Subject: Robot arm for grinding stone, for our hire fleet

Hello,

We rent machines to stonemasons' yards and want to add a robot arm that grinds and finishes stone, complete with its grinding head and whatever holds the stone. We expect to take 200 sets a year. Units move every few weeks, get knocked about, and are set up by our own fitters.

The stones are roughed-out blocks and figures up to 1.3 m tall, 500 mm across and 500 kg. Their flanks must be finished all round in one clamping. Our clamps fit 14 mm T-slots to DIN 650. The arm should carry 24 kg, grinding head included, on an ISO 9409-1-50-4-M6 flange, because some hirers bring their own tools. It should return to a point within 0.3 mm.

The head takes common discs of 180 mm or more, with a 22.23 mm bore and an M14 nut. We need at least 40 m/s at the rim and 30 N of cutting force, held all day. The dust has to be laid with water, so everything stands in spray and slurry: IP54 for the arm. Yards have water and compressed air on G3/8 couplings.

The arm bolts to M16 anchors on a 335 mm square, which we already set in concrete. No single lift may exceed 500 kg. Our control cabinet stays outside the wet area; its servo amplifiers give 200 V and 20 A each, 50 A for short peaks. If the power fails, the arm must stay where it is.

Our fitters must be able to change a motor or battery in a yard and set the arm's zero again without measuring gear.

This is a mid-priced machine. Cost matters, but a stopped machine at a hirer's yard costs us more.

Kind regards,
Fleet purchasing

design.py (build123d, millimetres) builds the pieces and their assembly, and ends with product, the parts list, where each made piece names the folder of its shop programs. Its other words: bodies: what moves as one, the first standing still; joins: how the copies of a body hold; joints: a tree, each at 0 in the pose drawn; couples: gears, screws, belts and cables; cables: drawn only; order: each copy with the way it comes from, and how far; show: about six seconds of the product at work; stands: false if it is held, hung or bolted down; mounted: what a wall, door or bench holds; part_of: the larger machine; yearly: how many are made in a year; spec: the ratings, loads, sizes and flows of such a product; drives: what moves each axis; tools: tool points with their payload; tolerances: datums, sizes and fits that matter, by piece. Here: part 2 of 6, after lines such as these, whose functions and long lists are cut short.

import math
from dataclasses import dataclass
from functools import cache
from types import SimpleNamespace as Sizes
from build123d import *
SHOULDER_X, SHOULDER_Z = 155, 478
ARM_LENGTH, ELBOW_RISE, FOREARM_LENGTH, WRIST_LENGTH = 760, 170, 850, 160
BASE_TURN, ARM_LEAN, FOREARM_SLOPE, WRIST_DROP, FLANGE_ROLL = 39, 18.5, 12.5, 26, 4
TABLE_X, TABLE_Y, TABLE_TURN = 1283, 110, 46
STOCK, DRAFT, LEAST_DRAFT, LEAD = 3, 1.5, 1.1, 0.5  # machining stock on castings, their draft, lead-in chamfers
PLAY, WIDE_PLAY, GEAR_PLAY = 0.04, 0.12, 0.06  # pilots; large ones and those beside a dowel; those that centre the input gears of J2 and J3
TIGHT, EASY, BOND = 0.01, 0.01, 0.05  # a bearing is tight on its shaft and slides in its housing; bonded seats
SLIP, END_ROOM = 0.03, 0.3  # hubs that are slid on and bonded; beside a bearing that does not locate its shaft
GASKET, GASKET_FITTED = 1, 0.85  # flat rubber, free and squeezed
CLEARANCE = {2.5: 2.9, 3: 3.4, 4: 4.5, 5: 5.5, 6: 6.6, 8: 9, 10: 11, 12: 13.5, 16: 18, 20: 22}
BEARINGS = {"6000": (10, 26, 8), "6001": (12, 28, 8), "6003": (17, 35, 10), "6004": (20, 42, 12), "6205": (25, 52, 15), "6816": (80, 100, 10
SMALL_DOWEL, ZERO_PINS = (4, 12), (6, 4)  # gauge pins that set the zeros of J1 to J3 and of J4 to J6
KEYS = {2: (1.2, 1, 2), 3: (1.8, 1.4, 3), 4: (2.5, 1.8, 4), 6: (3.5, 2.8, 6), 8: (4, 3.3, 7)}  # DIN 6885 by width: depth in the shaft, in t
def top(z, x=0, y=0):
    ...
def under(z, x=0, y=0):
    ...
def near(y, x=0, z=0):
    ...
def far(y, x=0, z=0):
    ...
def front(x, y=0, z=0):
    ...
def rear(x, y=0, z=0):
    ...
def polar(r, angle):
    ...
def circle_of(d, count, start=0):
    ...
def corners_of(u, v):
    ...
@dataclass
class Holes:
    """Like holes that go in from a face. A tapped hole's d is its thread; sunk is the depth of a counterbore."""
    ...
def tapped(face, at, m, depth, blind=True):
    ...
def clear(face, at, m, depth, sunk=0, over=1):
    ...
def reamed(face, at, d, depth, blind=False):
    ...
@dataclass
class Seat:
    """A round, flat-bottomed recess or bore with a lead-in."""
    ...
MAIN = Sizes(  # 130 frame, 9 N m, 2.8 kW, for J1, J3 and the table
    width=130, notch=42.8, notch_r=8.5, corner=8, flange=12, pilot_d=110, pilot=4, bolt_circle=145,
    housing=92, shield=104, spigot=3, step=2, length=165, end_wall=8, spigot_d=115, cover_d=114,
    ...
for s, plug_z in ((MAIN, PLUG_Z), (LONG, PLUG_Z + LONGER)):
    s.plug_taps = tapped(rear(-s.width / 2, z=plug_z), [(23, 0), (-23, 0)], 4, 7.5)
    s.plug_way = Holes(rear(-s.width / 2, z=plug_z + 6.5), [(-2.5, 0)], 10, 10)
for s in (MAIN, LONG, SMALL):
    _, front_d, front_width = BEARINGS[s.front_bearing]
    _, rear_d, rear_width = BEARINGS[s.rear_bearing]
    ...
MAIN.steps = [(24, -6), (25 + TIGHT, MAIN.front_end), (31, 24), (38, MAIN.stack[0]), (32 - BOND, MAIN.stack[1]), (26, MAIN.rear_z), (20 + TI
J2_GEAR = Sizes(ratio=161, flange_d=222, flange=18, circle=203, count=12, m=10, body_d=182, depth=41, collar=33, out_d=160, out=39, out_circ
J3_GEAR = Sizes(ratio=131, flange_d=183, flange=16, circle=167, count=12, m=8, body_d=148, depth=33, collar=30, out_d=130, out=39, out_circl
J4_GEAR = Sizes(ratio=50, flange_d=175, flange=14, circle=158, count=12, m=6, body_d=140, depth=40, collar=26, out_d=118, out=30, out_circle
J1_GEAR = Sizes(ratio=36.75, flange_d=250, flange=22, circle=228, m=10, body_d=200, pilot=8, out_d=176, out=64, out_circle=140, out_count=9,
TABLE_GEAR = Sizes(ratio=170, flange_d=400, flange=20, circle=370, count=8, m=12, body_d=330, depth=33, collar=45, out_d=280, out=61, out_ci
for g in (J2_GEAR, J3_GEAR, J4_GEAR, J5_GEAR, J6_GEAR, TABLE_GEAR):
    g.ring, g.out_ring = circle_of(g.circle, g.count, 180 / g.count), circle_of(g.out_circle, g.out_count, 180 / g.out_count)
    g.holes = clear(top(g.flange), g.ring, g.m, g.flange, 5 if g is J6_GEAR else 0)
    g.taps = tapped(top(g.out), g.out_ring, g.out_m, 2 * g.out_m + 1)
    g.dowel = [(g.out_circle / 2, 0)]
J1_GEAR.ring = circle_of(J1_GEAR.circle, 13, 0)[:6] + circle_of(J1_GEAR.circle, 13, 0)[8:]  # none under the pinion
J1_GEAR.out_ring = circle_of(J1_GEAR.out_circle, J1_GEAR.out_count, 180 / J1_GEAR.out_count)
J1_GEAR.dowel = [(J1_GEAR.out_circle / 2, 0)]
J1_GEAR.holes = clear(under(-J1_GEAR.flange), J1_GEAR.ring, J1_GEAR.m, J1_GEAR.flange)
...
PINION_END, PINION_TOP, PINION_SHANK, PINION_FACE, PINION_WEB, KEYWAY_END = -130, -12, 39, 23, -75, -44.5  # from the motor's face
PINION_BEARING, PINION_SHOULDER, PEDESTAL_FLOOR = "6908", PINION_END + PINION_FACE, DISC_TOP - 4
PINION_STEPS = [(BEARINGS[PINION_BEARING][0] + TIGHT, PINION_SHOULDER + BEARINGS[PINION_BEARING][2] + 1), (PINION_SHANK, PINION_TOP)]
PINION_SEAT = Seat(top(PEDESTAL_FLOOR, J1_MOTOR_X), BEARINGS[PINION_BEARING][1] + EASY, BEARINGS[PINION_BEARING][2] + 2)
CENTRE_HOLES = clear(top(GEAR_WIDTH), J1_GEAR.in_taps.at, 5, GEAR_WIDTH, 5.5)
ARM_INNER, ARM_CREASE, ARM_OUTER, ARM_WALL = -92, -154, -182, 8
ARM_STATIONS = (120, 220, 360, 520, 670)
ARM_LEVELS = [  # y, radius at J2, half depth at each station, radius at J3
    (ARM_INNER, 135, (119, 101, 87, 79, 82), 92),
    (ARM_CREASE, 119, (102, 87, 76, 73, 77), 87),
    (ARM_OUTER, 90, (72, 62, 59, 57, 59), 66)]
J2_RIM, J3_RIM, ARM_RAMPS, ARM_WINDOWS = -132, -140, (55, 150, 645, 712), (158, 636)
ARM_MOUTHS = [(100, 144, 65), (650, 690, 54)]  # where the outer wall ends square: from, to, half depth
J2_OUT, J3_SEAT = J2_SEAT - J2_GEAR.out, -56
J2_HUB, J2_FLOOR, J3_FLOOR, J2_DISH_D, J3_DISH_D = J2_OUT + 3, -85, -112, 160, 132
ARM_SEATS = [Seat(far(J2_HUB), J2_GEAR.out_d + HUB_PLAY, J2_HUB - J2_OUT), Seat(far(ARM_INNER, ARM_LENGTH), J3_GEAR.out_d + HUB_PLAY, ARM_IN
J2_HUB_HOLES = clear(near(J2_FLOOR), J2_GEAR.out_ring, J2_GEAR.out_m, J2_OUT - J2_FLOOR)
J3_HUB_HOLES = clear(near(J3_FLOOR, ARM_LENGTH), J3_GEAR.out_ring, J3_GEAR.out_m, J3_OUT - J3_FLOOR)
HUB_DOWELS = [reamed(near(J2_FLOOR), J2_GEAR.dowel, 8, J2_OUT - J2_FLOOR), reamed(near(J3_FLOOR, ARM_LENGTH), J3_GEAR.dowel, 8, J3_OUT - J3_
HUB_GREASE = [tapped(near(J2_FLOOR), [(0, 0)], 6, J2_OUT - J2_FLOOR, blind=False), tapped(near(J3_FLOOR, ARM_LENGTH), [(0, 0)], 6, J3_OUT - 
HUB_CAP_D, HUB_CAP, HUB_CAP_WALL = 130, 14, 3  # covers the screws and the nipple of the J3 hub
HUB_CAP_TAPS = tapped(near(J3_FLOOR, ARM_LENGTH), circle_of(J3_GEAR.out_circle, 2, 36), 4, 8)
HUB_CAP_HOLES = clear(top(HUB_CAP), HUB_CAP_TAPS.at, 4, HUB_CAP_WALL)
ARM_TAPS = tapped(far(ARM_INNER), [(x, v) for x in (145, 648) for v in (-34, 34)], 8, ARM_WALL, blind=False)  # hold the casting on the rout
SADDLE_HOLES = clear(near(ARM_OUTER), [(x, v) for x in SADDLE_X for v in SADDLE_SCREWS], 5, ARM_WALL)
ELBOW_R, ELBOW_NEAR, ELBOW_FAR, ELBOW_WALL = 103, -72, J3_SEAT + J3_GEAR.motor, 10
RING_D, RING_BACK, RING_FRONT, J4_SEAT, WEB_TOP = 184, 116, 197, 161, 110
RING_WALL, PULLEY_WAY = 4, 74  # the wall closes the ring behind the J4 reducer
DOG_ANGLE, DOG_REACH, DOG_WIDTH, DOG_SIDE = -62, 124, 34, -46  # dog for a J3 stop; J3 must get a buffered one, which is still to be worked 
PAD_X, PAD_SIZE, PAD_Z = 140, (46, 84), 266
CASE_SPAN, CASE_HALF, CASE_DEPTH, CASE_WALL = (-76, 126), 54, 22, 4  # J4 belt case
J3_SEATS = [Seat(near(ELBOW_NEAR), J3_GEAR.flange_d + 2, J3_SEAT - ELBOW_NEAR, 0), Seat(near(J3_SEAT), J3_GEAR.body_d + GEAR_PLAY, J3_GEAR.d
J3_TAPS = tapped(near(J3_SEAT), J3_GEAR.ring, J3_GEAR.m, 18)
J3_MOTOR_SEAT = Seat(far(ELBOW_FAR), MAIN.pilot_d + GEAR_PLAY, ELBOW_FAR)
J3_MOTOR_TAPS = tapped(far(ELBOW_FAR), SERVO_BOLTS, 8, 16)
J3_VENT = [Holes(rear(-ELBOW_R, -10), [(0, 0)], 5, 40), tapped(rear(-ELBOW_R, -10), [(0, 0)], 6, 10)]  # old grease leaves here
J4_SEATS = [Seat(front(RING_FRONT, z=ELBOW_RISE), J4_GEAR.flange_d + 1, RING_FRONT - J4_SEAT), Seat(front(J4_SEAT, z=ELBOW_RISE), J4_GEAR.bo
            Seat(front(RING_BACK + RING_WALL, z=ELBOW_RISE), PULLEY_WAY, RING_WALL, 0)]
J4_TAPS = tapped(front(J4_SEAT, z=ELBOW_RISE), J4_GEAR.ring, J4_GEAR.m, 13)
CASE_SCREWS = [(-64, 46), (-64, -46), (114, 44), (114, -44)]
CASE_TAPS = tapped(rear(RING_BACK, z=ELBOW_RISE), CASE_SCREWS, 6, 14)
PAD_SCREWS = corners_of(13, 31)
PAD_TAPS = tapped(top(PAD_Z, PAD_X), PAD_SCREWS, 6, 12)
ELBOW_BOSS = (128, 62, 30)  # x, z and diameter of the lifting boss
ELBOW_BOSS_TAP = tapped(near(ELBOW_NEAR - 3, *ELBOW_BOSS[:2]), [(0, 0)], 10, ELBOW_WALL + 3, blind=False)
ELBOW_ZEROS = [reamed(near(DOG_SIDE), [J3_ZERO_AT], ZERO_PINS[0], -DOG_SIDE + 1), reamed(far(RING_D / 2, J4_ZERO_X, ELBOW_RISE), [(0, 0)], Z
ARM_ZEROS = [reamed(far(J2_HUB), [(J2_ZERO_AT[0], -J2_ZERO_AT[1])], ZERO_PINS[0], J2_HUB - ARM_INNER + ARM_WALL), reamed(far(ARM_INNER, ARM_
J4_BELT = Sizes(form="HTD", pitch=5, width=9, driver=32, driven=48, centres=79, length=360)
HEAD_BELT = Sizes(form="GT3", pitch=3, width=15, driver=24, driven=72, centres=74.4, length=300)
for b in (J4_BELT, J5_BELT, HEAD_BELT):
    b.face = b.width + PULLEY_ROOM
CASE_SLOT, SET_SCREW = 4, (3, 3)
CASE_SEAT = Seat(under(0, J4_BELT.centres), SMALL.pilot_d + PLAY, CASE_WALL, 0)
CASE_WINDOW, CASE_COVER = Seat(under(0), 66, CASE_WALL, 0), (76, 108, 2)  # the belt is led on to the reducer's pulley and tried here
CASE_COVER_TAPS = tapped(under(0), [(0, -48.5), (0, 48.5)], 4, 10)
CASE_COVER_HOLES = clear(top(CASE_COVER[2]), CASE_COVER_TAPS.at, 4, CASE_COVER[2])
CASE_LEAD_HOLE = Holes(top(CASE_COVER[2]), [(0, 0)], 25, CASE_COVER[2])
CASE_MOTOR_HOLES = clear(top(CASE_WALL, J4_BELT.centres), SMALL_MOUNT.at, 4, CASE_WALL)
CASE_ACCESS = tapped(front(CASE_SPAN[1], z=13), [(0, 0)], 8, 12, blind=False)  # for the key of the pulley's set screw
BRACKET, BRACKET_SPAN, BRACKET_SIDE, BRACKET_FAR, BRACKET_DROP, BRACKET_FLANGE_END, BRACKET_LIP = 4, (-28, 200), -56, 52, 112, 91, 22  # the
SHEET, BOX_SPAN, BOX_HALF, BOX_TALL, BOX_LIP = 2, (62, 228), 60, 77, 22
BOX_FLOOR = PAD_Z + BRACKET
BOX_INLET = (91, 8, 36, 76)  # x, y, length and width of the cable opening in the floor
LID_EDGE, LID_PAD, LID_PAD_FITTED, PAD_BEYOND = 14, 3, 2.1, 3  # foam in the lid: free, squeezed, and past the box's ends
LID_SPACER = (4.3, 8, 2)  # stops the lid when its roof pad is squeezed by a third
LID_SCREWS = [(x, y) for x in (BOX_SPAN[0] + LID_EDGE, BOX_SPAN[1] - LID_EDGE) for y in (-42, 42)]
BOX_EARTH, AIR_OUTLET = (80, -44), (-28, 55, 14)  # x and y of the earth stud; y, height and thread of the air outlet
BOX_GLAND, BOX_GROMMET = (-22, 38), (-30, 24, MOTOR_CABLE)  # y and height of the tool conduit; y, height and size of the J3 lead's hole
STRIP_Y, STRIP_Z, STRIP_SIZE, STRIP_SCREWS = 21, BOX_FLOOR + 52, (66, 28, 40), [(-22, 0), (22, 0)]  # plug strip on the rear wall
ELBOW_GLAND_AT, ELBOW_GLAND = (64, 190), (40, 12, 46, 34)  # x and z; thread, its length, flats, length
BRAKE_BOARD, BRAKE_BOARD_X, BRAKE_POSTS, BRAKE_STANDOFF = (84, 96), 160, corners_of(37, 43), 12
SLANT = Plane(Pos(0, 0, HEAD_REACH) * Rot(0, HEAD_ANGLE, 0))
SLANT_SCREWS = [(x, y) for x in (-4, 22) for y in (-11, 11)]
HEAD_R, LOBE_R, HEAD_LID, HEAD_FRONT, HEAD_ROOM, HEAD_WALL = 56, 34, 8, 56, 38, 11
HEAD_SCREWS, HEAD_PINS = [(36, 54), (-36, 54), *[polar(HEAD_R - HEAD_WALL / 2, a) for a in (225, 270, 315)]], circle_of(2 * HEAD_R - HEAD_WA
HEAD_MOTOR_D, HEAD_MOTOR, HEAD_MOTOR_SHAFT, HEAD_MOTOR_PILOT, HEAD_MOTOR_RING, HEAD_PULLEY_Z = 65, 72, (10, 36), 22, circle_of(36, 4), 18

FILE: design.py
MOTOR_SLOTS = [((u, HEAD_BELT.centres + v), width) for (u, v), width in [((0, 0), HEAD_MOTOR_PILOT + WIDE_PLAY), *[(at, CLEARANCE[4]) for at in HEAD_MOTOR_RING]]]
LID_HOLES = [clear(top(HEAD_LID), SLANT_SCREWS, 5, HEAD_LID), reamed(top(HEAD_LID), HEAD_PINS, SMALL_DOWEL[0], HEAD_LID)]
HEAD_TAPS = tapped(under(HEAD_LID), [(u, -v) for u, v in HEAD_SCREWS], 4, 11)
HEAD_HOLES = clear(under(0), HEAD_TAPS.at, 4, HEAD_LID)
HEAD_PIN_HOLES = reamed(under(HEAD_LID), HEAD_PINS, SMALL_DOWEL[0], 8, blind=True)
BELT_WINDOW = Seat(top(HEAD_FRONT, y=HEAD_BELT.centres), 44, HEAD_FRONT - HEAD_ROOM)  # shows the belt and reaches the motor's screws
BELT_CAP_D, BELT_CAP, BELT_CAP_SPIGOT, BELT_CAP_RING = 66, 5, 10, circle_of(57, 3, 90)
BELT_CAP_TAPS = tapped(BELT_WINDOW.face, BELT_CAP_RING, 4, 10)
BELT_CAP_HOLES = clear(top(BELT_CAP), BELT_CAP_RING, 4, BELT_CAP)
QUILL_D, QUILL_PILOT, QUILL_BACK, QUILL_FLANGE, QUILL_END, QUILL_WAY, QUILL_RING = 50, 44, 52, (70, 6), 118, 29, circle_of(60, 4, 45)
QUILL_FLOOR = QUILL_BACK - 0.5  # clear of the pilot's end, so that the quill bears on its flange alone
QUILL_SEATS = [Seat(top(HEAD_FRONT), QUILL_PILOT, HEAD_FRONT - QUILL_FLOOR), Seat(top(QUILL_FLOOR), QUILL_WAY, QUILL_FLOOR - HEAD_ROOM, 0)]
QUILL_TAPS = tapped(top(HEAD_FRONT), QUILL_RING, 4, 11)
QUILL_HOLES = clear(top(HEAD_FRONT + QUILL_FLANGE[1]), QUILL_RING, 4, QUILL_FLANGE[1])
# The front bearing locates the spindle, behind a lip seal and the flange's labyrinth; the rear one slides against a wave spring
NOSE_BEARING, NOSE_Z, TAIL_BEARING, TAIL_Z, NOSE_SEAL = "6004", 93, "6003", 54, (30, 45, 7)
NOSE_END, TAIL_END = NOSE_Z + BEARINGS[NOSE_BEARING][2], TAIL_Z + BEARINGS[TAIL_BEARING][2]
BORE_CLIP = Sizes(inside=True, groove=44.5, slot=1.85, thick=1.75, width=4.1, lug=5.9, gap=7.1, hole=2.5)  # DIN 472, 42
SHAFT_CLIP = Sizes(inside=False, groove=16.2, slot=1.1, thick=1, width=2.3, lug=3.8, gap=3.3, hole=1.7)  # DIN 471, 17
BACKING_Z, BACKING_D, BACKING, DISC_D, DISC, DISC_BORE, DISC_NUT = 119, 118, 15, 210, 8, 22.23, (44, 7)  # disc with the standard 22.23 bore, on M14
LABYRINTH = (QUILL_D + 1, QUILL_D + 6, 5)  # the flange's rim round the quill: inside, outside, depth
DISC_Z = BACKING_Z + BACKING
DISC_SPIGOT = 1.3  # centres the disc, and stays clear of the nut on discs from 1.6 thick
SPANNER_HOLES = Holes(top(DISC_Z), circle_of(90, 2), 5, BACKING)  # a pin spanner holds the flange while the disc is changed
# Flange and disc are centred by one ground spigot and drawn against its collar; the thread only clamps them
SPINDLE_STEPS = [(12, HEAD_PULLEY_Z + HEAD_BELT.face), (15, QUILL_BACK - 2), (17 + TIGHT, TAIL_END), (19.6, NOSE_Z), (20 + TIGHT, NOSE_END), (25, QUILL_END - NOSE_SEAL[2] - 1), (NOSE_SEAL[0], BACKING_Z),
                 (DISC_BORE - SLIP, DISC_Z + DISC_SPIGOT), (11, DISC_Z + DISC_SPIGOT + 3), (14, DISC_Z + DISC + DISC_NUT[1])]
SPINDLE_BACK, SPINDLE_KEY, FLANGE_KEY, SPINDLE_WASHER = HEAD_PULLEY_Z + 0.5, (4, 14, HEAD_PULLEY_Z + HEAD_BELT.face / 2), (6, 10, BACKING_Z + BACKING / 2), (4.3, 18, 1.6)
SPINDLE_TAP = tapped(under(SPINDLE_BACK), [(0, 0)], 4, 11)
GUARD_R, GUARD_ANGLE, GUARD_Z, GUARD_POST, GUARD_LIP = (72, 115), 25, (100, 128, 146), (38, 20, 86), 6
GUARD_SCREWS = [(-10, GUARD_POST[2]), (10, GUARD_POST[2])]
GUARD_FOOT = HEAD_FRONT + BELT_CAP
JET_AT, UNION = (30, 90), (5, 4, 12, 19)  # the water jet in the guard; its push-in union: thread, its length, flats, height
JET = [Holes(under(GUARD_Z[0], *JET_AT), [(0, 0)], 3, GUARD_Z[1] - GUARD_Z[0]), tapped(under(GUARD_Z[0], *JET_AT), [(0, 0)], UNION[0], 6)]
GUARD_TAPS = tapped(top(BELT_CAP, y=-HEAD_BELT.centres), GUARD_SCREWS, 5, BELT_CAP + BELT_CAP_SPIGOT, blind=False)
GUARD_HOLES = clear(top(GUARD_Z[1]), GUARD_SCREWS, 5, GUARD_Z[1] - GUARD_FOOT, 32)

# ---------------------------------------------------------------- rotary table
FRAME, FRAME_CORNER, FRAME_TOP, FRAME_LIP, FRAME_EDGE, FRAME_DECK, FRAME_WALL = 816, 78, 190, (9, 22), 3, 18, 12
FRAME_WINDOW, FRAME_WINDOW_Z, FRAME_WINDOW_Y = (136, 80, 30), 98, 165
SERVO_WINDOW = (270, 146, 20, -35)  # the motor goes in and comes out here, with its plug: size, corner, middle
FRAME_FOOT, FRAME_FOOT_AT, FRAME_FOOT_HEIGHT, JACK_AT = 160, 370, 25, 352
FRAME_PAD, FRAME_PAD_D, FRAME_RING_Z, FRAME_RIBS, RIB_Z = FRAME_TOP + 3, 410, 167, (0, 45, 135, 180, 225, 315), 110
FRAME_SEAT = Seat(top(FRAME_PAD), TABLE_GEAR.body_d + WIDE_PLAY, FRAME_PAD - FRAME_RING_Z)
FRAME_TAPS = tapped(top(FRAME_PAD), TABLE_GEAR.ring, TABLE_GEAR.m, FRAME_PAD - FRAME_RING_Z, blind=False)
FRAME_ANCHORS = Holes(top(FRAME_FOOT_HEIGHT + 1), corners_of(416, 416), 18, FRAME_FOOT_HEIGHT + 1, sunk=2, sunk_d=34)
TABLE_PORT = tapped(Plane(Pos(FRAME / 2 + 2, 0, FRAME_TOP - 1) * Rot(0, LEAST_DRAFT, 0) * front(0, z=FRAME_WINDOW_Z - FRAME_TOP + 1).location), [(0, 0)], 32, FRAME_WALL + 5, blind=False)
FRAME_DRAINS = clear(top(FRAME_TOP), circle_of(660, 4, 22.5), 6, FRAME_DECK)  # hold the casting on the router, later drain the deck
JACK_BOSS, JACK_LENGTH, JACK_NUT = (52, FRAME_TOP + 6), 210, (24, 36, 10)  # the levelling screws bear on the floor, against the anchors; a spanner turns them and their lock nuts from the side
JACK_TAPS = tapped(top(JACK_BOSS[1]), corners_of(JACK_AT, JACK_AT), 24, JACK_BOSS[1] - FRAME_TOP + FRAME_DECK, blind=False)
PLATTER_D, PLATTER_TOP, PLATTER_RIM, PLATTER_HUB = 1000, 310, 254, (330, FRAME_PAD + TABLE_GEAR.out - 4)
PLATTER_DECK, PLATTER_WALL, PLATTER_RIB, HUB_RECESS_D = 16, 14, (46, 36), 170  # a rib runs under each slot: width, depth from the top
SLOTS, SLOT, SLOT_T, SLOT_START, SLOT_PHASE = 16, (14, 14), (24, 10), 170, 42.5  # T-slots DIN 650-14: width and depth of neck and of head
SKIRT_R, SKIRT, SKIRT_Z, SKIRT_SEAT, SKIRT_SCREWS, SKIRT_HOLE = 440, 3, (FRAME_TOP + 5, PLATTER_RIM), 232, 8, 7
SKIRT_PILOT_R = SKIRT_R - SKIRT - 0.25
PLATTER_SEAT = Seat(under(PLATTER_HUB[1]), TABLE_GEAR.out_d + WIDE_PLAY, 4)
PLATTER_HOLES = clear(top(PLATTER_TOP), TABLE_GEAR.out_ring, TABLE_GEAR.out_m, PLATTER_TOP - PLATTER_HUB[1] - 4, 16)
SKIRT_FACES = [Plane(Rot(0, 0, (k + 0.5) * 360 / SKIRT_SCREWS) * front(SKIRT_R - SKIRT, z=(SKIRT_SEAT + PLATTER_RIM) / 2).location) for k in range(SKIRT_SCREWS)]
SKIRT_TAPS = [tapped(face, [(0, 0)], 6, PLATTER_WALL, blind=False) for face in SKIRT_FACES]
# The workpiece as rows: height, left and right edge, half depth, depth of its flutes
STONE_BLOCK = [(310, -268, 255, 225), (365, -288, 280, 255), (450, -302, 300, 275), (545, -310, 300, 270), (625, -296, 290, 250)]
STONE_FIGURE = [(560, -285, 285, 235, 0.02), (680, -255, 290, 205, 0.1), (790, -170, 296, 180, 0.16), (900, -174, 285, 175, 0.16), (970, -174, 255, 168, 0.15), (1070, -148, 196, 150, 0.14),
                (1180, -157, 142, 138, 0.13), (1270, -188, 156, 145, 0.11), (1330, -215, 184, 150, 0.08), (1400, -160, 203, 150, 0.06), (1480, -138, 203, 146, 0.05), (1560, -152, 194, 142, 0.05), (1640, -178, 184, 138, 0.06), (1720, -186, 166, 128, 0.06), (1790, -164, 138, 110, 0.06)]

# ---------------------------------------------------------------- frames of the links
BASE = Rot(0, 0, BASE_TURN)
ARM = Pos(SHOULDER_X, 0, SHOULDER_Z) * Rot(0, -90 - ARM_LEAN, 0)
ELBOW = Pos((ARM * Pos(ARM_LENGTH, 0, 0)).position) * Rot(0, -FOREARM_SLOPE, 0)
FORE = ELBOW * Pos(0, 0, ELBOW_RISE)
WRIST = FORE * Pos(FOREARM_LENGTH, 0, 0) * Rot(0, WRIST_DROP, 0)
TOOL = WRIST * front(WRIST_LENGTH).location * Rot(0, 0, FLANGE_ROLL)
GRINDER = TOOL * SLANT.location
TABLE = Pos(TABLE_X, TABLE_Y, 0) * Rot(0, 0, TABLE_TURN)


# ================================================================ features
CUT = Mode.SUBTRACT


def outline(corners):
    """A polygon whose corners (u, v, radius) may be rounded."""
    with BuildSketch() as sketch:
        Polygon(*[c[:2] for c in corners], align=None)
        for u, v, *radius in corners:
            if radius:
                fillet(sketch.vertices().sort_by_distance((u, v))[0], radius[0])
    face = sketch.sketch.face()
    return face if face.normal_at().Z > 0 else -face


def panel(u0, u1, v0, v1, radius=0):
    return outline([(u, v, radius) if radius else (u, v) for u, v in ((u0, v0), (u1, v0), (u1, v1), (u0, v1))])


def centred(width, height, radius=0, u=0, v=0):
    return panel(u - width / 2, u + width / 2, v - height / 2, v + height / 2, radius)


def round_face(d, u=0, v=0):
    return Pos(u, v) * Face(Wire.make_circle(d / 2))


def slot(length, width, u=0, v=0):
    """A slot along u, by the distance between its centres."""
    return Pos(u - length / 2, v) * pear(width / 2, width / 2, length)


def pear(r0, r1, length):
    """Two circles on the u axis and their tangents."""
    angle = math.degrees(math.acos((r0 - r1) / length))
    (a, b), (c, d) = polar(r0, angle), polar(r1, angle)
    with BuildSketch() as sketch:
        with BuildLine():
            ThreePointArc((a, b), (-r0, 0), (a, -b))
            Line((a, -b), (length + c, -d))
            ThreePointArc((length + c, -d), (length + r1, 0), (length + c, d))
            Line((length + c, d), (a, b))
        make_face()
    return sketch.sketch.face()


def pad(plane, face, height, draft=0, mode=Mode.ADD):
    extrude(plane.location * face, amount=abs(height), dir=plane.z_dir * math.copysign(1, height), taper=draft, mode=mode)


def turned(profile, plane=Plane.XY, mode=Mode.ADD):
    """Revolves corners (r, z, radius) about the plane's normal."""
    revolve(plane.location * Plane.XZ.location * outline(profile), Axis(plane.origin, plane.z_dir), mode=mode)


def rod(plane, d, z0, z1, mode=Mode.ADD):
    turned([(0, z0), (d / 2, z0), (d / 2, z1), (0, z1)], plane, mode)


def ring(plane, bore, d, z0, z1, mode=Mode.ADD):
    turned([(bore / 2, z0), (d / 2, z0), (d / 2, z1), (bore / 2, z1)], plane, mode)


def boss(plane, d, height, edge=0, mode=Mode.ADD):
    """A drafted round boss on a casting."""
    tip = d / 2 - height * math.tan(math.radians(DRAFT))
    turned([(0, 0), (d / 2, 0), (tip, height, edge) if edge else (tip, height), (0, height)], plane, mode)


def faced(plane, face=None, height=20):
    """Machines away what stands over the plane, within the outline."""
    pad(plane, face or centred(2400, 2400), height, mode=CUT)


def drill(*patterns):
    holes = []
    for h in patterns:
        point = h.drill / 2 / math.tan(math.radians(h.point / 2))
        profile = [(0, h.over), (h.sunk_d / 2, h.over), (h.sunk_d / 2, -h.sunk), (h.d / 2, -h.sunk)] if h.sunk else [(0, 0), (h.d / 2, 0)]
        profile += [(h.d / 2, -h.depth)]
        if h.blind and h.kind == "tapped":
            profile += [(h.drill / 2, -h.depth), (h.drill / 2, -h.drill_depth)]
        profile += [(0, -h.drill_depth - point * h.blind)]
        hole = Solid.revolve(Plane.XZ.location * outline(profile), 360, Axis.Z)
        holes += [h.face.location * Pos(u, v) * hole for u, v in h.at]
    add(holes, mode=CUT)


def bore(*seats):
    for seat in seats:
        r = seat.d / 2
        mouth = [(r + seat.lead, 0), (r, -seat.lead)] if seat.lead else [(r, 0)]
        turned([(0, 0), *mouth, (r, -seat.depth), (0, -seat.depth)], seat.face, CUT)


def shaft_profile(start, steps):
    """Corners (r, z) of a stepped shaft; every step that looks outwards has its lead-in."""
    corners, z0 = [], start
    for k, (d, z1) in enumerate(steps):
        r, before, after = d / 2, steps[k - 1][0] / 2 if k else 0, steps[k + 1][0] / 2 if k + 1 < len(steps) else 0
        c0, c1 = (LEAD if rise > 2 * LEAD else rise for rise in (r - before, r - after))
        corners += [(r - c0, z0), (r, z0 + c0)] if before < r else [(r, z0)]
        corners += [(r, z1 - c1), (r - c1, z1)] if after < r else [(r, z1)]
        z0 = z1
    return [corner for k, corner in enumerate(corners) if not k or math.dist(corner, corners[k - 1]) > 1e-6]


def shaft(start, steps):
    turned([(0, start), *shaft_profile(start, steps), (0, steps[-1][1])])


def key_face(key, d):
    """Floor of a shaft's keyway (width, length, middle), which looks along +x; u runs along the shaft."""
    return Plane((d / 2 - KEYS[key[0]][0], 0, key[2]), (0, 0, 1), (1, 0, 0))


def key_outline(key):
    return slot(key[1] - key[0], key[0])


def keyed_bore(d, width, z0, z1):
    rod(Plane.XY, d, z0, z1, CUT)
    pad(top(z0), panel(0, d / 2 + KEYS[width][1], -width / 2, width / 2), z1 - z0, mode=CUT)


def gear_outline(teeth):
    """Involute teeth of 20 degrees, the first on +x."""
    pitch_r, pressure = MODULE * teeth / 2, math.radians(20)
    base, tip, root = pitch_r * math.cos(pressure), pitch_r + MODULE, pitch_r - 1.25 * MODULE
    involute = lambda r: math.tan(math.acos(min(base / r, 1))) - math.acos(min(base / r, 1))
    half = lambda r: math.degrees((math.pi * MODULE / 2 - BACKLASH) / (2 * pitch_r) + involute(pitch_r) - involute(r))
    low, edges = max(base, root), []
    for k in range(teeth):
        a, step = 360 * k / teeth, 360 / teeth
        up, down = ([Vector(*polar(r, a + side * half(r))) for r in (root, low, (low + tip) / 2, tip)] for side in (-1, 1))
        edges += [Edge.make_three_point_arc(*up[1:]), Edge.make_three_point_arc(up[3], polar(tip, a), down[3]), Edge.make_three_point_arc(*down[:0:-1]),
                  Edge.make_three_point_arc(down[0], polar(root, a + step / 2), polar(root, a + step - half(root)))]
        if low > root:
            edges += [Edge.make_line(up[0], up[1]), Edge.make_line(down[1], down[0])]
    return Face(Wire.combine(edges)[0])


# ================================================================ base
def cone_r(z):
    return CONE_FOOT_R + (CONE_TOP_R - CONE_FOOT_R) * (z - FOOT_HEIGHT) / (CONE_TOP - FOOT_HEIGHT)


@cache
def base_form():
    floor, crown = top(-STOCK), CONE_TOP + STOCK
    with BuildPart() as form:
        toe = CONE_FOOT_R + FOOT_BLEND - 0.5
        turned([(0, -STOCK), (toe, -STOCK), (toe, FOOT_HEIGHT), (CONE_FOOT_R, FOOT_HEIGHT, FOOT_BLEND), (cone_r(crown), crown), (0, crown)])
        pad(floor, panel(BOX_BACK - STOCK - 2.5, -60, -BOX_WIDTH / 2 - 2, BOX_WIDTH / 2 + 2, 8), BOX_HEIGHT + STOCK, LEAST_DRAFT)
        fillet(form.faces().filter_by(Plane.XY).filter_by_position(Axis.Z, BOX_HEIGHT - 1, BOX_HEIGHT + 1).edges().filter_by(Axis.X), 6)
        with BuildPart() as foot:
            pad(floor, centred(FOOT, FOOT, FOOT_CORNER), FOOT_HEIGHT + STOCK, 3)
            fillet(foot.faces().sort_by(Axis.Z)[-1].edges(), 4)
        pad(top(BOX_HEIGHT - 1, BATTERY_X), centred(BATTERY_COVER[0] + 3, BATTERY_COVER[1] + 3, 8), BATTERY_PAD + STOCK - BOX_HEIGHT + 1, 5)
        boss(top(BOX_HEIGHT - 1, *EARTH_AT), EARTH_BOSS[0], EARTH_BOSS[1] + STOCK - BOX_HEIGHT + 1)
    return form.part


def bottom_outline(size, inset=0):
    r, back, half = size
    with BuildSketch() as plan:
        Circle(r - inset)
        add(panel(back + inset, 0, inset - half, half - inset, 12))
        fillet([v for v in plan.vertices() if back / 2 < v.X < 0], 20)
    return plan.sketch.face()

@cache
def base_room():
    """The cored hollow: cable room, connector box and the well of the J1 reducer."""
    inside = lambda z: cone_r(z) - BASE_WALL
    pad_r, low, high = DECK_PAD_D / 2, DECK_UNDER - STOCK, DECK_TOP + STOCK
    with BuildPart() as room:
        pad(top(-STOCK), panel(BOX_BACK + 16, -134, BOX_WALL - BOX_WIDTH / 2, BOX_WIDTH / 2 - BOX_WALL, 8), BOX_HEIGHT - BOX_WALL + STOCK, LEAST_DRAFT)
        turned([(0, DECK[0]), (cone_r(DECK[0]), DECK[0]), (cone_r(CONE_TOP), CONE_TOP), (0, CONE_TOP)], mode=CUT)
        pad(top(-STOCK), panel(-170, -100, BOX_WALL + 2 - BOX_WIDTH / 2, BOX_WIDTH / 2 - BOX_WALL - 2), DECK[0] + STOCK, LEAST_DRAFT)
        turned([(0, -STOCK), (inside(-STOCK), -STOCK), (inside(DECK[0]), DECK[0], 8), (pad_r + 6, DECK[0]), (pad_r, low), (DECK_CORE_D / 2, low), (DECK_CORE_D / 2, high), (pad_r, high), (pad_r + 6, DECK[1]),
                (inside(DECK[1]), DECK[1], 8), (inside(CONE_TOP + STOCK), CONE_TOP + STOCK), (0, CONE_TOP + STOCK)])
        faced(under(BOTTOM_LEDGE), height=BOTTOM_LEDGE + STOCK)
        pad(top(-STOCK), bottom_outline(BOTTOM_OPENING), BOTTOM_LEDGE + STOCK + 1)
        pad(top(DRAIN_Z - DRAIN_RIB[1] / 2), Rot(0, 0, J1_GEAR.way_angle) * panel(pad_r - 10, CONE_FOOT_R, -DRAIN_RIB[0] / 2, DRAIN_RIB[0] / 2), DRAIN_RIB[1], mode=CUT)
        pad(rear(BOX_BACK + 20), panel(-BOX_WINDOW[0] / 2, BOX_WINDOW[0] / 2, -BOX_WINDOW[2], -BOX_WINDOW[1], 10), 30)
    return room.part


def make_base():
    with BuildPart() as base:
        add(base_form())
        add(base_room(), mode=CUT)
        for face in (under(0), top(CONE_TOP), rear(BOX_BACK)):
            faced(face)
        faced(top(BATTERY_PAD, BATTERY_X), centred(BATTERY_COVER[0] + 20, BATTERY_COVER[1] + 20))
        faced(top(EARTH_BOSS[1], *EARTH_AT), round_face(EARTH_BOSS[0] + 4))
        faced(top(DECK_TOP), round_face(DECK_PAD_D + 20))
        faced(under(DECK_UNDER), round_face(DECK_PAD_D + 20))
        pad(Plane.XY, bottom_outline(BOTTOM_RECESS), BOTTOM_SEAT, mode=CUT)
        bore(*BASE_SEATS)
        drill(ANCHORS, FOOT_DOWELS, CARRIER_HOLES, CARRIER_DOWEL, SLEEVE_TAPS, *BATTERY_TAPS, BATTERY_WAY, PLATE_TAPS, EARTH_TAP, BASE_ZERO, BOTTOM_TAPS)
        for holes in J1_DRAIN:
            drill(holes)
    return base.part


def bottom_cover_outline():
    return bottom_outline(BOTTOM_RECESS, 0.5)


def make_bottom_cover():  # closes the cable room; the slack of the J1 harness slides on it
    with BuildPart() as cover:
        pad(Plane.XY, bottom_cover_outline(), BOTTOM_COVER)
        drill(BOTTOM_HOLES)
    return cover.part


def bottom_gasket_outline():
    with BuildSketch() as gasket:
        add(bottom_cover_outline())
        add([bottom_outline(BOTTOM_OPENING), *[round_face(BOTTOM_HOLES.d, u, v) for u, v in BOTTOM_SCREWS]], mode=CUT)
    return gasket.sketch.face()


def make_bottom_gasket():
    with BuildPart() as gasket:
        pad(Plane.XY, bottom_gasket_outline(), GASKET)
    return gasket.part


def connector_plate_outline():
    with BuildSketch() as plate:
        add(centred(*PLATE_SIZE, 6))
        for y in SOCKET_Y:
            add(centred(*SOCKET_CUT, 3, y), mode=CUT)
    return plate.sketch.face()


def make_connector_plate():
    with BuildPart() as plate:
        pad(Plane.XY, connector_plate_outline(), PLATE)
        drill(PLATE_HOLES, SOCKET_TAPS, GRIP_TAPS, *PORT_TAPS)
    return plate.part


def plate_gasket_outline():
    with BuildSketch() as gasket:
        add(centred(*PLATE_SIZE, 6))
        add([centred(BOX_WINDOW[0] + 4, BOX_WINDOW[2] - BOX_WINDOW[1] + 4, 10), *[round_face(PLATE_HOLES.d, u, v) for u, v in PLATE_HOLES.at]], mode=CUT)
    return gasket.sketch.face()


def make_plate_gasket():
    with BuildPart() as gasket:
        pad(Plane.XY, plate_gasket_outline(), GASKET)
    return gasket.part


def battery_room_outline():
    u, v, (a, b) = BATTERY_COVER[0] / 2 - BATTERY_WALL, BATTERY_COVER[1] / 2 - BATTERY_WALL, (c - 6 for c in BATTERY_SCREWS[0])
    quarter = [(u, b, 5.5), (a, b, 3), (a, v, 5.5)]
    return outline([*quarter, *[(-x, y, r) for x, y, r in quarter[::-1]], *[(-x, -y, r) for x, y, r in quarter], *[(x, -y, r) for x, y, r in quarter[::-1]]])


def make_battery_cover():
    with BuildPart() as cover:
        pad(Plane.XY, centred(*BATTERY_COVER[:2], 7), BATTERY_COVER[2])
        chamfer(cover.faces().sort_by(Axis.Z)[-1].edges(), 1.5)
        pad(Plane.XY, battery_room_outline(), BATTERY_COVER[2] - BATTERY_WALL, mode=CUT)
        drill(BATTERY_COVER_HOLES)
    return cover.part


def battery_gasket_outline():
    with BuildSketch() as gasket:
        add(centred(*BATTERY_COVER[:2], 7))
        add([battery_room_outline(), *[round_face(BATTERY_COVER_HOLES.d, u, v) for u, v in BATTERY_SCREWS]], mode=CUT)
    return gasket.sketch.face()


def make_battery_gasket():
    with BuildPart() as gasket:
        pad(Plane.XY, battery_gasket_outline(), GASKET)
    return gasket.part


def bare_board(size, holes):
    with BuildPart() as board:
        pad(Plane.XY, centred(*size), BOARD)
        drill(Holes(top(BOARD), holes, 3.2, BOARD))
    return board.part


def make_battery_board():
    return bare_board(BATTERY_BOARD, BATTERY_POSTS + [(x, y + side * CELL_SCREWS / 2) for x, y in CELLS for side in (1, -1)])


def make_brake_board():
    return bare_board(BRAKE_BOARD, BRAKE_POSTS)


SLEEVE_STEPS = [(SLEEVE_D - PLAY, CARRIER_Z), (SLEEVE_FLANGE[0], CARRIER_Z + SLEEVE_FLANGE[1]), (SLEEVE_D, SLEEVE_TOP)]
SLEEVE_WAY = Seat(top(SLEEVE_TOP), SLEEVE_BORE, SLEEVE_TOP - CARRIER_Z + 3.5, 1)


def make_cable_sleeve():
    with BuildPart() as sleeve:
        shaft(CARRIER_Z - 3.5, SLEEVE_STEPS)
        bore(SLEEVE_WAY)
        drill(SLEEVE_HOLES)
    return sleeve.part


def make_centre_gear():
    with BuildPart() as gear:
        pad(Plane.XY, gear_outline(CENTRE_TEETH), GEAR_WIDTH)
        bore(Seat(under(0), J1_GEAR.in_pilot + PLAY, GEAR_WIDTH))
        drill(CENTRE_HOLES)
    return gear.part


PINION_HOLE = clear(under(PINION_END), [(0, 0)], 8, -MAIN.shaft - PINION_END, PINION_WEB - PINION_END)
PINION_PROFILE = [(PINION_STEPS[0][0] / 2, PINION_SHOULDER), *shaft_profile(PINION_SHOULDER, PINION_STEPS)[2:]]
KEYWAY_RELIEF = Holes(front(PINION_SHANK / 2, z=KEYWAY_END), [(0, 0)], 10, 11)  # the slotting tool runs out here


def make_pinion():
    with BuildPart() as pinion:
        pad(top(PINION_END), gear_outline(PINION_TEETH), PINION_FACE)
        turned([(0, PINION_SHOULDER), *PINION_PROFILE, (0, PINION_TOP)])
        bore(Seat(top(PINION_TOP), MAIN.shaft_d + PLAY / 2, PINION_TOP + MAIN.shaft))
        keyed_bore(MAIN.shaft_d, MAIN.key[0], KEYWAY_END, PINION_TOP)
        drill(PINION_HOLE, KEYWAY_RELIEF)
    return pinion.part


# ================================================================ turret
def disc_outline(inset=0):
    with BuildSketch() as plan:
        Circle(DISC_R - inset)
        add(Rot(0, 0, FACET_ANGLE) * panel(FACET - inset, 2 * DISC_R, -DISC_R, DISC_R), mode=CUT)
    return plan.sketch.face()


def wall_outline(inset=0):
    """The shoulder barrel on its leg, seen from the side."""
    r, foot = BARREL_R - inset, DISC_ROOF + 4 + 1.7 * inset
    reach = math.hypot(LEG_FRONT - SHOULDER_X, DISC_ROOF + 4 - SHOULDER_Z)
    slope = math.degrees(math.atan2(DISC_ROOF + 4 - SHOULDER_Z, LEG_FRONT - SHOULDER_X) + math.acos(BARREL_R / reach))
    on_barrel = lambda angle: tuple(a + b for a, b in zip((SHOULDER_X, SHOULDER_Z), polar(r, angle)))
    touch, back = on_barrel(slope), LEG_BACK + inset
    toe = touch[0] + (touch[1] - foot) * math.tan(math.radians(slope))
    with BuildSketch() as side:
        with BuildLine():
            ThreePointArc(touch, on_barrel(90), on_barrel(200))
            Polyline(on_barrel(200), (back, SHOULDER_Z - BARREL_R), (back, foot), (toe, foot), touch)
        make_face()
        fillet(side.vertices().sort_by_distance((back, SHOULDER_Z - BARREL_R))[0], 60 + inset)
    return side.sketch.face()


@cache
def turret_form():
    ridge = math.tan(math.radians(DRAFT))
    with BuildPart() as disc:
        pad(top(DISC_UNDER), disc_outline(), DISC_TOP - DISC_UNDER)
        for side in (-1, 1):
            split(bisect_by=Plane((0, 0, DISC_TOP), z_dir=(0, side * ridge, 1)), keep=Keep.BOTTOM)
        fillet([e for e in disc.edges() if e.bounding_box().min.Z > DISC_UNDER + 9 and abs(e.position_at(0.5).Y) > 1], 5)
    with BuildPart() as wall:
        pad(near(0), wall_outline(), -WALL_NEAR, DRAFT)
        fillet(wall.faces().sort_by(Axis.Y)[0].edges().filter_by(lambda e: e.bounding_box().max.Z > DISC_TOP), 10)
        pad(near(0), wall_outline(), -WALL_FAR - STOCK, DRAFT)
        (x0, x1), (notch, half, depth) = (LUG_X + side * LUG_WIDTH / 2 for side in (-1, 1)), LUG_NOTCH
        for way in (1, -1):
            pad(near(0), outline([(x0, LUG_TOP - 60), (x1, LUG_TOP - 75), (x1, LUG_TOP, 8), (notch + half, LUG_TOP, 4), (notch, LUG_TOP - depth, 4), (notch - half, LUG_TOP, 4), (x0, LUG_TOP, 10)]), way * LUG_HALF, 3)
        pad(near(WALL_NEAR + 4), panel(*LEDGE, 3), LEDGE_HEIGHT + 4, 3)
        boss(near(WALL_NEAR + 1, *HARNESS_PAD[:2]), HARNESS_PAD[2], 6, 2)
    with BuildPart() as pedestal:
        for way in (1, -1):
            pad(near(0), centred(PEDESTAL + 4, J1_MOTOR_Z + 4.5 - DISC_ROOF, 0, J1_MOTOR_X, (J1_MOTOR_Z + 4.5 + DISC_ROOF) / 2), way * PEDESTAL / 2, DRAFT)
        fillet([e for e in pedestal.edges() if abs(e.position_at(0.5).Y) > PEDESTAL / 2 - 1 and abs(e.tangent_at(0.5).Z) > 0.9], 12)
    with BuildPart() as hood:
        pad(near(HOOD_ROOT), outline([(HOOD_BACK, DISC_UNDER - 5), (HOOD_MOUTH, DISC_UNDER - 5), (HOOD_MOUTH, HOOD_TOP + 2, 14), (HOOD_BACK, HOOD_TOP + 2, 14)]), HOOD_ROOT - HOOD_SIDE, LEAST_DRAFT)
        split(bisect_by=top(DISC_UNDER))
        fillet(hood.faces().sort_by(Axis.Y)[0].edges().filter_by(lambda e: e.bounding_box().max.Z > DISC_UNDER + 1), 7)
    with BuildPart() as block:
        for way in (1, -1):
            pad(near(0), panel(*SEAL_BLOCK[:2], DISC_ROOF + 6, SEAL_BLOCK[3]), way * SEAL_BLOCK[2], DRAFT)
    with BuildPart() as form:
        add([disc.part, wall.part, pedestal.part, hood.part, block.part])
        rod(Plane.XY, 2 * RING_R, J1_SEAT - STOCK, DISC_UNDER)
        rod(top(0, J1_MOTOR_X), PINION_BOSS, J1_SEAT - STOCK, DISC_UNDER)
    return form.part


@cache
def turret_rooms():
    """Cored hollows: underside with gear chamber and pedestal, cable hood, shoulder barrel."""
    axis = far(0, SHOULDER_X, SHOULDER_Z)
    with BuildPart() as below:
        pad(top(DISC_UNDER), disc_outline(DISC_WALL), DISC_ROOF - DISC_UNDER)
        pad(top(DISC_UNDER), panel(HOOD_ROOM_BACK, HOOD_MOUTH, HOOD_SIDE + HOOD_WALL, HOOD_ROOT, 4), DISC_ROOF - DISC_UNDER)  # the hollow goes on under the hood's corner
        rod(Plane.XY, 2 * RING_R, 0, DISC_ROOF, CUT)
        rod(top(0, J1_MOTOR_X), PINION_BOSS, 0, DISC_ROOF, CUT)
    with BuildPart() as chamber:
        r = J1_GEAR.body_d / 2 - STOCK
        turned([(0, J1_SEAT - STOCK), (r, J1_SEAT - STOCK), (r, CHAMBER_TOP, 3), (0, CHAMBER_TOP)])
        rod(top(0, J1_MOTOR_X), PINION_ROOM, J1_SEAT + J1_GEAR.pilot + 2, DISC_TOP)
        with BuildPart() as well:
            pad(top(PEDESTAL_FLOOR, J1_MOTOR_X), centred(*[PEDESTAL - 2 * PEDESTAL_WALL] * 2, 30), J1_MOTOR_Z - PEDESTAL_LID - PEDESTAL_FLOOR)
            fillet(well.edges().filter_by(Axis.Z, reverse=True), 4)
        rod(top(0, J1_MOTOR_X), MAIN.pilot_d - 2 * STOCK, DISC_TOP, J1_MOTOR_Z + 6)
        rod(Plane.XY, HARNESS_SEAL[0] - 2 * STOCK, J1_SEAT, SEAL_BLOCK[3])
    with BuildPart() as hood:
        pad(front(HOOD_ROOM_BACK), panel(HOOD_SIDE + HOOD_WALL, -PEDESTAL / 2 - 4, DISC_TOP + 1, HOOD_TOP - HOOD_WALL, 4), HOOD_MOUTH - HOOD_BACK - HOOD_WALL)
    with BuildPart() as barrel:
        pad(near(WALL_NEAR + 16), wall_outline(TURRET_WALL + 2), WALL_NEAR + 16 - WALL_FAR - STOCK)
        turned([(0, WALL_NEAR), (J2_BOSS[0], WALL_NEAR), (J2_BOSS[0], J2_BOSS[1]), (J2_TUBE_R, J2_BOSS[1] + 16), (J2_TUBE_R, WALL_FAR + STOCK), (0, WALL_FAR + STOCK)], axis, CUT)
        for angle in TURRET_RIBS:
            pad(near(WALL_NEAR, SHOULDER_X, SHOULDER_Z), Rot(0, 0, angle) * panel(0, 300, -5, 5), WALL_NEAR - WALL_FAR - STOCK, mode=CUT)
        r, pilot = J2_GEAR.body_d / 2 - STOCK, MAIN.pilot_d / 2 - STOCK
        turned([(0, WALL_NEAR), (J2_GEAR.flange_d / 2 - STOCK, WALL_NEAR), (J2_GEAR.flange_d / 2 - STOCK - 1, J2_SEAT - STOCK, 3), (r, J2_SEAT - STOCK), (r, J2_PLATE, 6), (pilot, J2_PLATE), (pilot, WALL_FAR + STOCK), (0, WALL_FAR + STOCK)], axis)
    return below.part, chamber.part, hood.part, barrel.part


def make_turret():
    with BuildPart() as turret:
        add(turret_form())
        for room in turret_rooms():
            add(room, mode=CUT)
        faced(under(J1_SEAT))
        faced(top(J1_MOTOR_Z, J1_MOTOR_X), centred(PEDESTAL + 10, PEDESTAL + 10))
        faced(near(WALL_FAR), panel(-20, 2 * SHOULDER_X + 20, DISC_TOP + 50, LUG_TOP), -10)
        bore(*J1_SEATS, J1_MOTOR_SEAT, PINION_SEAT, *J2_SEATS, J2_MOTOR_SEAT)
        drill(BUFFER_TAP, DRESS_TAPS, J1_TAPS, J1_MOTOR_TAPS, J2_TAPS, J2_MOTOR_TAPS, J1_GREASE, J1_VENT, J2_DRAIN, LUG_EYE, HARNESS_TAPS, JUNCTION_HOLES, *TURRET_ZEROS)
    return turret.part


# ================================================================ lower arm
def arm_outline(level, inset=0):
    y, r2, halves, r3 = level
    r2, r3, start, end = r2 - inset, r3 - inset, 84, 93
    (a, b), (c, d) = polar(r2, start), polar(r3, end)
    with BuildSketch() as plan:
        with BuildLine():
            ThreePointArc((a, b), (-r2, 0), (a, -b))
            ThreePointArc((ARM_LENGTH + c, -d), (ARM_LENGTH + r3, 0), (ARM_LENGTH + c, d))
            for side in (1, -1):
                points = [(a, side * b), *[(x, side * (h - inset)) for x, h in zip(ARM_STATIONS, halves)], (ARM_LENGTH + c, side * d)]
                Spline(*points, tangents=[polar(1, side * (start - 90)), polar(1, side * (end - 90))])
        make_face()
    return sketch_on(near(y), plan)


def sketch_on(plane, sketch):
    return plane.location * sketch.sketch.face()


@cache
def arm_form():
    (x0, x1, x2, x3), beyond = ARM_RAMPS, ARM_OUTER - 20
    with BuildPart() as form:
        loft([arm_outline(level) for level in ARM_LEVELS], ruled=True)
        fillet(form.edges().filter_by_position(Axis.Y, ARM_CREASE - 1, ARM_CREASE + 1), 14)
        fillet(form.edges().filter_by_position(Axis.Y, ARM_OUTER - 1, ARM_OUTER + 1), 8)
        lift = 12 / (J2_RIM - ARM_OUTER)
        pad(top(-200), outline([(-200, J2_RIM), (x0, J2_RIM, 70), (x1 + (x1 - x0) * lift, ARM_OUTER - 12), (x1 + (x1 - x0) * lift, beyond), (-200, beyond)]), 400, mode=CUT)
        pad(top(-200), outline([(950, J3_RIM), (x3, J3_RIM, 50), (x2 - (x3 - x2) * lift, ARM_OUTER - 12), (x2 - (x3 - x2) * lift, beyond), (950, beyond)]), 400, mode=CUT)
        r = ARM_LEVELS[0][1] - 1
        turned([(0, -1), (r, -1), (r - 1, J2_HUB + STOCK - ARM_INNER, 5), (0, J2_HUB + STOCK - ARM_INNER)], far(ARM_INNER))
        boss(far(ARM_INNER - 1, ARM_LENGTH), J3_GEAR.out_d + 30, STOCK + 1)
    return form.part


@cache
def arm_room():
    """The cable tunnel, which opens into a dish at each hub."""
    (_, *inner), crease, (_, *outer) = ARM_LEVELS
    floor = ARM_INNER - ARM_WALL
    with BuildPart() as room:
        loft([arm_outline((floor, *inner), ARM_WALL + 3), arm_outline(crease, ARM_WALL + 2), arm_outline((ARM_OUTER + ARM_WALL, *outer), ARM_WALL - 3)], ruled=True)
        fillet(room.edges().filter_by_position(Axis.Y, floor - 1, floor + 1), 5)
        for u0, u1 in ((0, ARM_WINDOWS[0]), (ARM_WINDOWS[1], ARM_LENGTH)):
            pad(near(ARM_CREASE), centred(u1 - u0, 100, 26, (u0 + u1) / 2), 40)
        for u0, u1, half in ARM_MOUTHS:
            pad(near(ARM_OUTER + ARM_WALL + 2), panel(u0, u1, -half, half, 6), ARM_WALL + 4, 3)
        depth = J2_FLOOR - STOCK - floor
        turned([(0, -1), (J2_DISH_D / 2 + 30, -1), (J2_DISH_D / 2 + 4, depth, 10), (0, depth)], far(floor))
        rise = floor - J3_FLOOR + STOCK
        turned([(0, -1), (J3_DISH_D / 2 + 4, -1), (J3_DISH_D / 2 - 3, rise), (0, rise)], near(floor, ARM_LENGTH), CUT)
    return room.part


def make_lower_arm():
    with BuildPart() as arm:
        add(arm_form())
        add(arm_room(), mode=CUT)
        faced(far(J2_HUB), round_face(300))
        faced(far(ARM_INNER, ARM_LENGTH), round_face(J3_GEAR.out_d + 32))
        faced(near(J2_FLOOR), round_face(J2_DISH_D))
        faced(near(J3_FLOOR, ARM_LENGTH), round_face(J3_DISH_D))
        bore(*ARM_SEATS)
        drill(J2_HUB_HOLES, J3_HUB_HOLES, *HUB_DOWELS, *HUB_GREASE, HUB_CAP_TAPS, ARM_TAPS, SADDLE_HOLES, *ARM_ZEROS)
    return arm.part


HUB_CAP_PROFILE = [(HUB_CAP_D / 2, 0), (HUB_CAP_D / 2, HUB_CAP - 2), (HUB_CAP_D / 2 - 2, HUB_CAP)]
HUB_CAP_ROOM = Seat(under(0), HUB_CAP_D - 2 * HUB_CAP_WALL, HUB_CAP - HUB_CAP_WALL)


def make_hub_cap():
    with BuildPart() as cap:
        turned([(0, 0), *HUB_CAP_PROFILE, (0, HUB_CAP)])
        bore(HUB_CAP_ROOM)
        drill(HUB_CAP_HOLES)
    return cap.part

# ================================================================ elbow
def elbow_outline():
    """The J3 barrel and the bracket that rises to the J4 ring."""
    toe = (RING_FRONT - 8, WEB_TOP - 4)
    touch = math.degrees(math.atan2(toe[1], toe[0]) - math.acos(ELBOW_R / math.hypot(*toe)))
    with BuildSketch() as side:
        with BuildLine():
            ThreePointArc(polar(ELBOW_R, 93), (-ELBOW_R, 0), polar(ELBOW_R, touch))
            Polyline(polar(ELBOW_R, touch), toe, (toe[0], ELBOW_RISE), (RING_BACK + 6, ELBOW_RISE), (RING_BACK + 6, WEB_TOP), polar(ELBOW_R, 93))
        make_face()
    return side.sketch.face()


@cache
def elbow_form():
    axis, r = front(0, z=ELBOW_RISE), RING_D / 2
    with BuildPart() as web:
        pad(near(0), elbow_outline(), -ELBOW_NEAR, DRAFT)
        fillet(web.faces().sort_by(Axis.Y)[0].edges().filter_by(lambda e: e.position_at(0.5).Z < WEB_TOP), 5)
        pad(near(0), elbow_outline(), -ELBOW_FAR - STOCK, DRAFT)
        pad(near(0), Rot(0, 0, DOG_ANGLE) * panel(ELBOW_R - 12, DOG_REACH, -DOG_WIDTH / 2, DOG_WIDTH / 2, 5), -DOG_SIDE, 2)
        boss(near(ELBOW_NEAR + 1, *ELBOW_BOSS[:2]), ELBOW_BOSS[2], 4, 1.5)
    with BuildPart() as collar:
        turned([(0, RING_BACK - 6), (r, RING_BACK - 6), (r, RING_FRONT + 5), (0, RING_FRONT + 5)], axis)
        pad(front(RING_BACK - 6, z=ELBOW_RISE), outline([(0, -CASE_HALF - 3), (CASE_SPAN[1], -CASE_HALF, 10), (CASE_SPAN[1], CASE_HALF, 10), (0, CASE_HALF + 3)]), 30)
        for way in (1, -1):
            pad(near(0), centred(PAD_SIZE[0], 50, 0, PAD_X, PAD_Z + 4 - 25), way * PAD_SIZE[1] / 2, DRAFT)
        pad(top(0), outline([(RING_BACK - 5.5, 0), (RING_BACK - 2.5, -r - 2), (RING_FRONT + 2, -r - 2), (RING_FRONT + 4.5, 0), (RING_FRONT + 2, r + 2), (RING_BACK + 22, r + 2), (RING_BACK + 20, 130), (RING_BACK - 2, 130)]), 300, mode=Mode.INTERSECT)
    with BuildPart() as form:
        add([web.part, collar.part])
    return form.part


def elbow_pocket():
    return outline([(108, 2, 4), (149, 70, 4), (105, 70, 5), (96, 96, 4), (48, 93, 4), (88, 54, 60)])


@cache
def elbow_rooms():
    """Cored hollows: J3 barrel, pocket in the bracket, J4 ring."""
    with BuildPart() as barrel:
        flange, r, pilot = J3_GEAR.flange_d / 2 - STOCK, J3_GEAR.body_d / 2 - STOCK, MAIN.pilot_d / 2 - STOCK
        turned([(0, ELBOW_NEAR), (flange, ELBOW_NEAR), (flange - 1, J3_SEAT - STOCK, 3), (r, J3_SEAT - STOCK), (r - 6, 0, 6), (pilot, 0), (pilot, ELBOW_FAR + STOCK), (0, ELBOW_FAR + STOCK)], far(0))
    with BuildPart() as pocket:
        pad(near(ELBOW_NEAR + ELBOW_WALL), elbow_pocket(), ELBOW_NEAR + ELBOW_WALL - ELBOW_FAR - STOCK)
    with BuildPart() as collar:
        flange, r, way, wall = J4_GEAR.flange_d / 2 - STOCK, J4_GEAR.body_d / 2 - STOCK, PULLEY_WAY / 2 - STOCK, RING_BACK + RING_WALL + STOCK
        turned([(0, RING_BACK - 6), (way, RING_BACK - 6), (way, wall), (r, wall), (r, J4_SEAT + STOCK), (flange, J4_SEAT + STOCK, 3), (flange, RING_FRONT + 5), (0, RING_FRONT + 5)], front(0, z=ELBOW_RISE))
    return barrel.part, pocket.part, collar.part


def make_elbow_housing():
    with BuildPart() as elbow:
        add(elbow_form())
        for room in elbow_rooms():
            add(room, mode=CUT)
        faced(front(RING_FRONT))
        faced(front(RING_BACK), panel(-100, 140, ELBOW_RISE - CASE_HALF - 4, 300), -10)
        faced(top(PAD_Z))
        faced(near(ELBOW_FAR), panel(-120, 90, -120, 120), -10)
        bore(*J3_SEATS, J3_MOTOR_SEAT, *J4_SEATS)
        drill(J3_TAPS, J3_MOTOR_TAPS, J4_TAPS, CASE_TAPS, PAD_TAPS, ELBOW_BOSS_TAP, *J3_VENT, *ELBOW_ZEROS)
    return elbow.part


def belt_case_room():
    return outline([(-44, -46, 14), (J4_BELT.centres + 36, -35, 14), (J4_BELT.centres + 36, 35, 14), (-44, 46, 14)])


def make_belt_case():
    """Carries the J4 motor; its slots tension the belt."""
    with BuildPart() as case:
        pad(Plane.XY, panel(*CASE_SPAN, -CASE_HALF, CASE_HALF, 10), CASE_DEPTH)
        pad(top(CASE_WALL), belt_case_room(), CASE_DEPTH, mode=CUT)
        for u, v in CASE_SCREWS:
            pad(Plane.XY, slot(CASE_SLOT, CLEARANCE[6], u, v), CASE_DEPTH, mode=CUT)
        bore(CASE_SEAT, CASE_WINDOW)
        drill(CASE_MOTOR_HOLES, CASE_ACCESS, CASE_COVER_TAPS)
    return case.part


def case_cover_outline():
    return centred(*CASE_COVER[:2], 10)


def make_case_cover():
    with BuildPart() as cover:
        pad(Plane.XY, case_cover_outline(), CASE_COVER[2])
        drill(CASE_LEAD_HOLE, CASE_COVER_HOLES)
    return cover.part


def bracket_flange_outline():
    """The hanging side of the bracket, from the level of its top face."""
    (x0, x1), x2 = BRACKET_SPAN, BRACKET_FLANGE_END
    return [(x0, -2 * BRACKET), (x0, -45, 10), (x0 + 30, 20 - BRACKET_DROP, 10), (x2 - 45, -BRACKET_DROP, 10), (x2, -BRACKET_DROP, 10), (x2, -BRACKET_LIP, 10), (x1, -BRACKET_LIP, 5), (x1, -2 * BRACKET)]


def bracket_plate_outline():
    (x0, x1), edge = BRACKET_SPAN, BRACKET_SIDE + 2 * BRACKET
    return [(x0, edge), (x1, edge), (x1, BRACKET_FAR, 5), (x0 + 60, BRACKET_FAR, 10), (x0, 0, 10)]


def inlet_outline(more=0):
    return centred(BOX_INLET[2] + 2 * more, BOX_INLET[3] + 2 * more, 8 + more, *BOX_INLET[:2])


BRACKET_HOLES = clear(top(BOX_FLOOR, PAD_X), PAD_SCREWS, 6, BRACKET)
BRACKET_GLAND = Holes(near(BRACKET_SIDE, *ELBOW_GLAND_AT), [(0, 0)], ELBOW_GLAND[0] + 0.5, BRACKET)


def make_box_bracket():
    (x0, x1), edge = BRACKET_SPAN, BRACKET_SIDE + 2 * BRACKET
    with BuildPart() as bracket:
        ring(front(x0, edge, BOX_FLOOR - 2 * BRACKET), 2 * BRACKET, 4 * BRACKET, 0, x1 - x0)
        pad(front(x0), panel(BRACKET_SIDE - 1, edge, BOX_FLOOR - 2 * BRACKET, BOX_FLOOR + 1), x1 - x0, mode=Mode.INTERSECT)
        pad(top(PAD_Z), outline(bracket_plate_outline()), BRACKET)
        pad(near(BRACKET_SIDE + BRACKET, z=BOX_FLOOR), outline(bracket_flange_outline()), BRACKET)
        pad(top(PAD_Z), inlet_outline(), BRACKET, mode=CUT)
        drill(BRACKET_HOLES, BRACKET_GLAND)
    return bracket.part


LID_UNDER = BOX_FLOOR + BOX_TALL - SHEET
TRAY_HALF, TRAY_TOP = BOX_HALF - SHEET - LID_PAD_FITTED, LID_UNDER - LID_SPACER[2]
TRAY_HOLES = clear(top(BOX_FLOOR + SHEET, PAD_X), PAD_SCREWS, 6, SHEET)
TRAY_POSTS = Holes(top(BOX_FLOOR + SHEET, BRAKE_BOARD_X), BRAKE_POSTS, 4.2, SHEET)
TRAY_NUTS = Holes(under(TRAY_TOP - SHEET), LID_SCREWS, 5.4, SHEET)  # for self-clinching nuts M4
TRAY_EARTH = Holes(top(BOX_FLOOR + SHEET), [BOX_EARTH], 4, SHEET)  # for a self-clinching stud M4
TRAY_AIR = Holes(rear(BOX_SPAN[0], AIR_OUTLET[0], BOX_FLOOR + AIR_OUTLET[1]), [(0, 0)], AIR_OUTLET[2] + 0.5, SHEET)
TRAY_GLAND = Holes(front(BOX_SPAN[1], BOX_GLAND[0], BOX_FLOOR + BOX_GLAND[1]), [(0, 0)], 32.5, SHEET)
TRAY_GROMMET = Holes(rear(BOX_SPAN[0], BOX_GROMMET[0], BOX_FLOOR + BOX_GROMMET[1]), [(0, 0)], BOX_GROMMET[2] + 5, SHEET)
STRIP_HOLES = clear(rear(BOX_SPAN[0], STRIP_Y, STRIP_Z), STRIP_SCREWS, 4, SHEET)
BOX_LID_HOLES = clear(top(LID_UNDER + SHEET), LID_SCREWS, 4, SHEET)
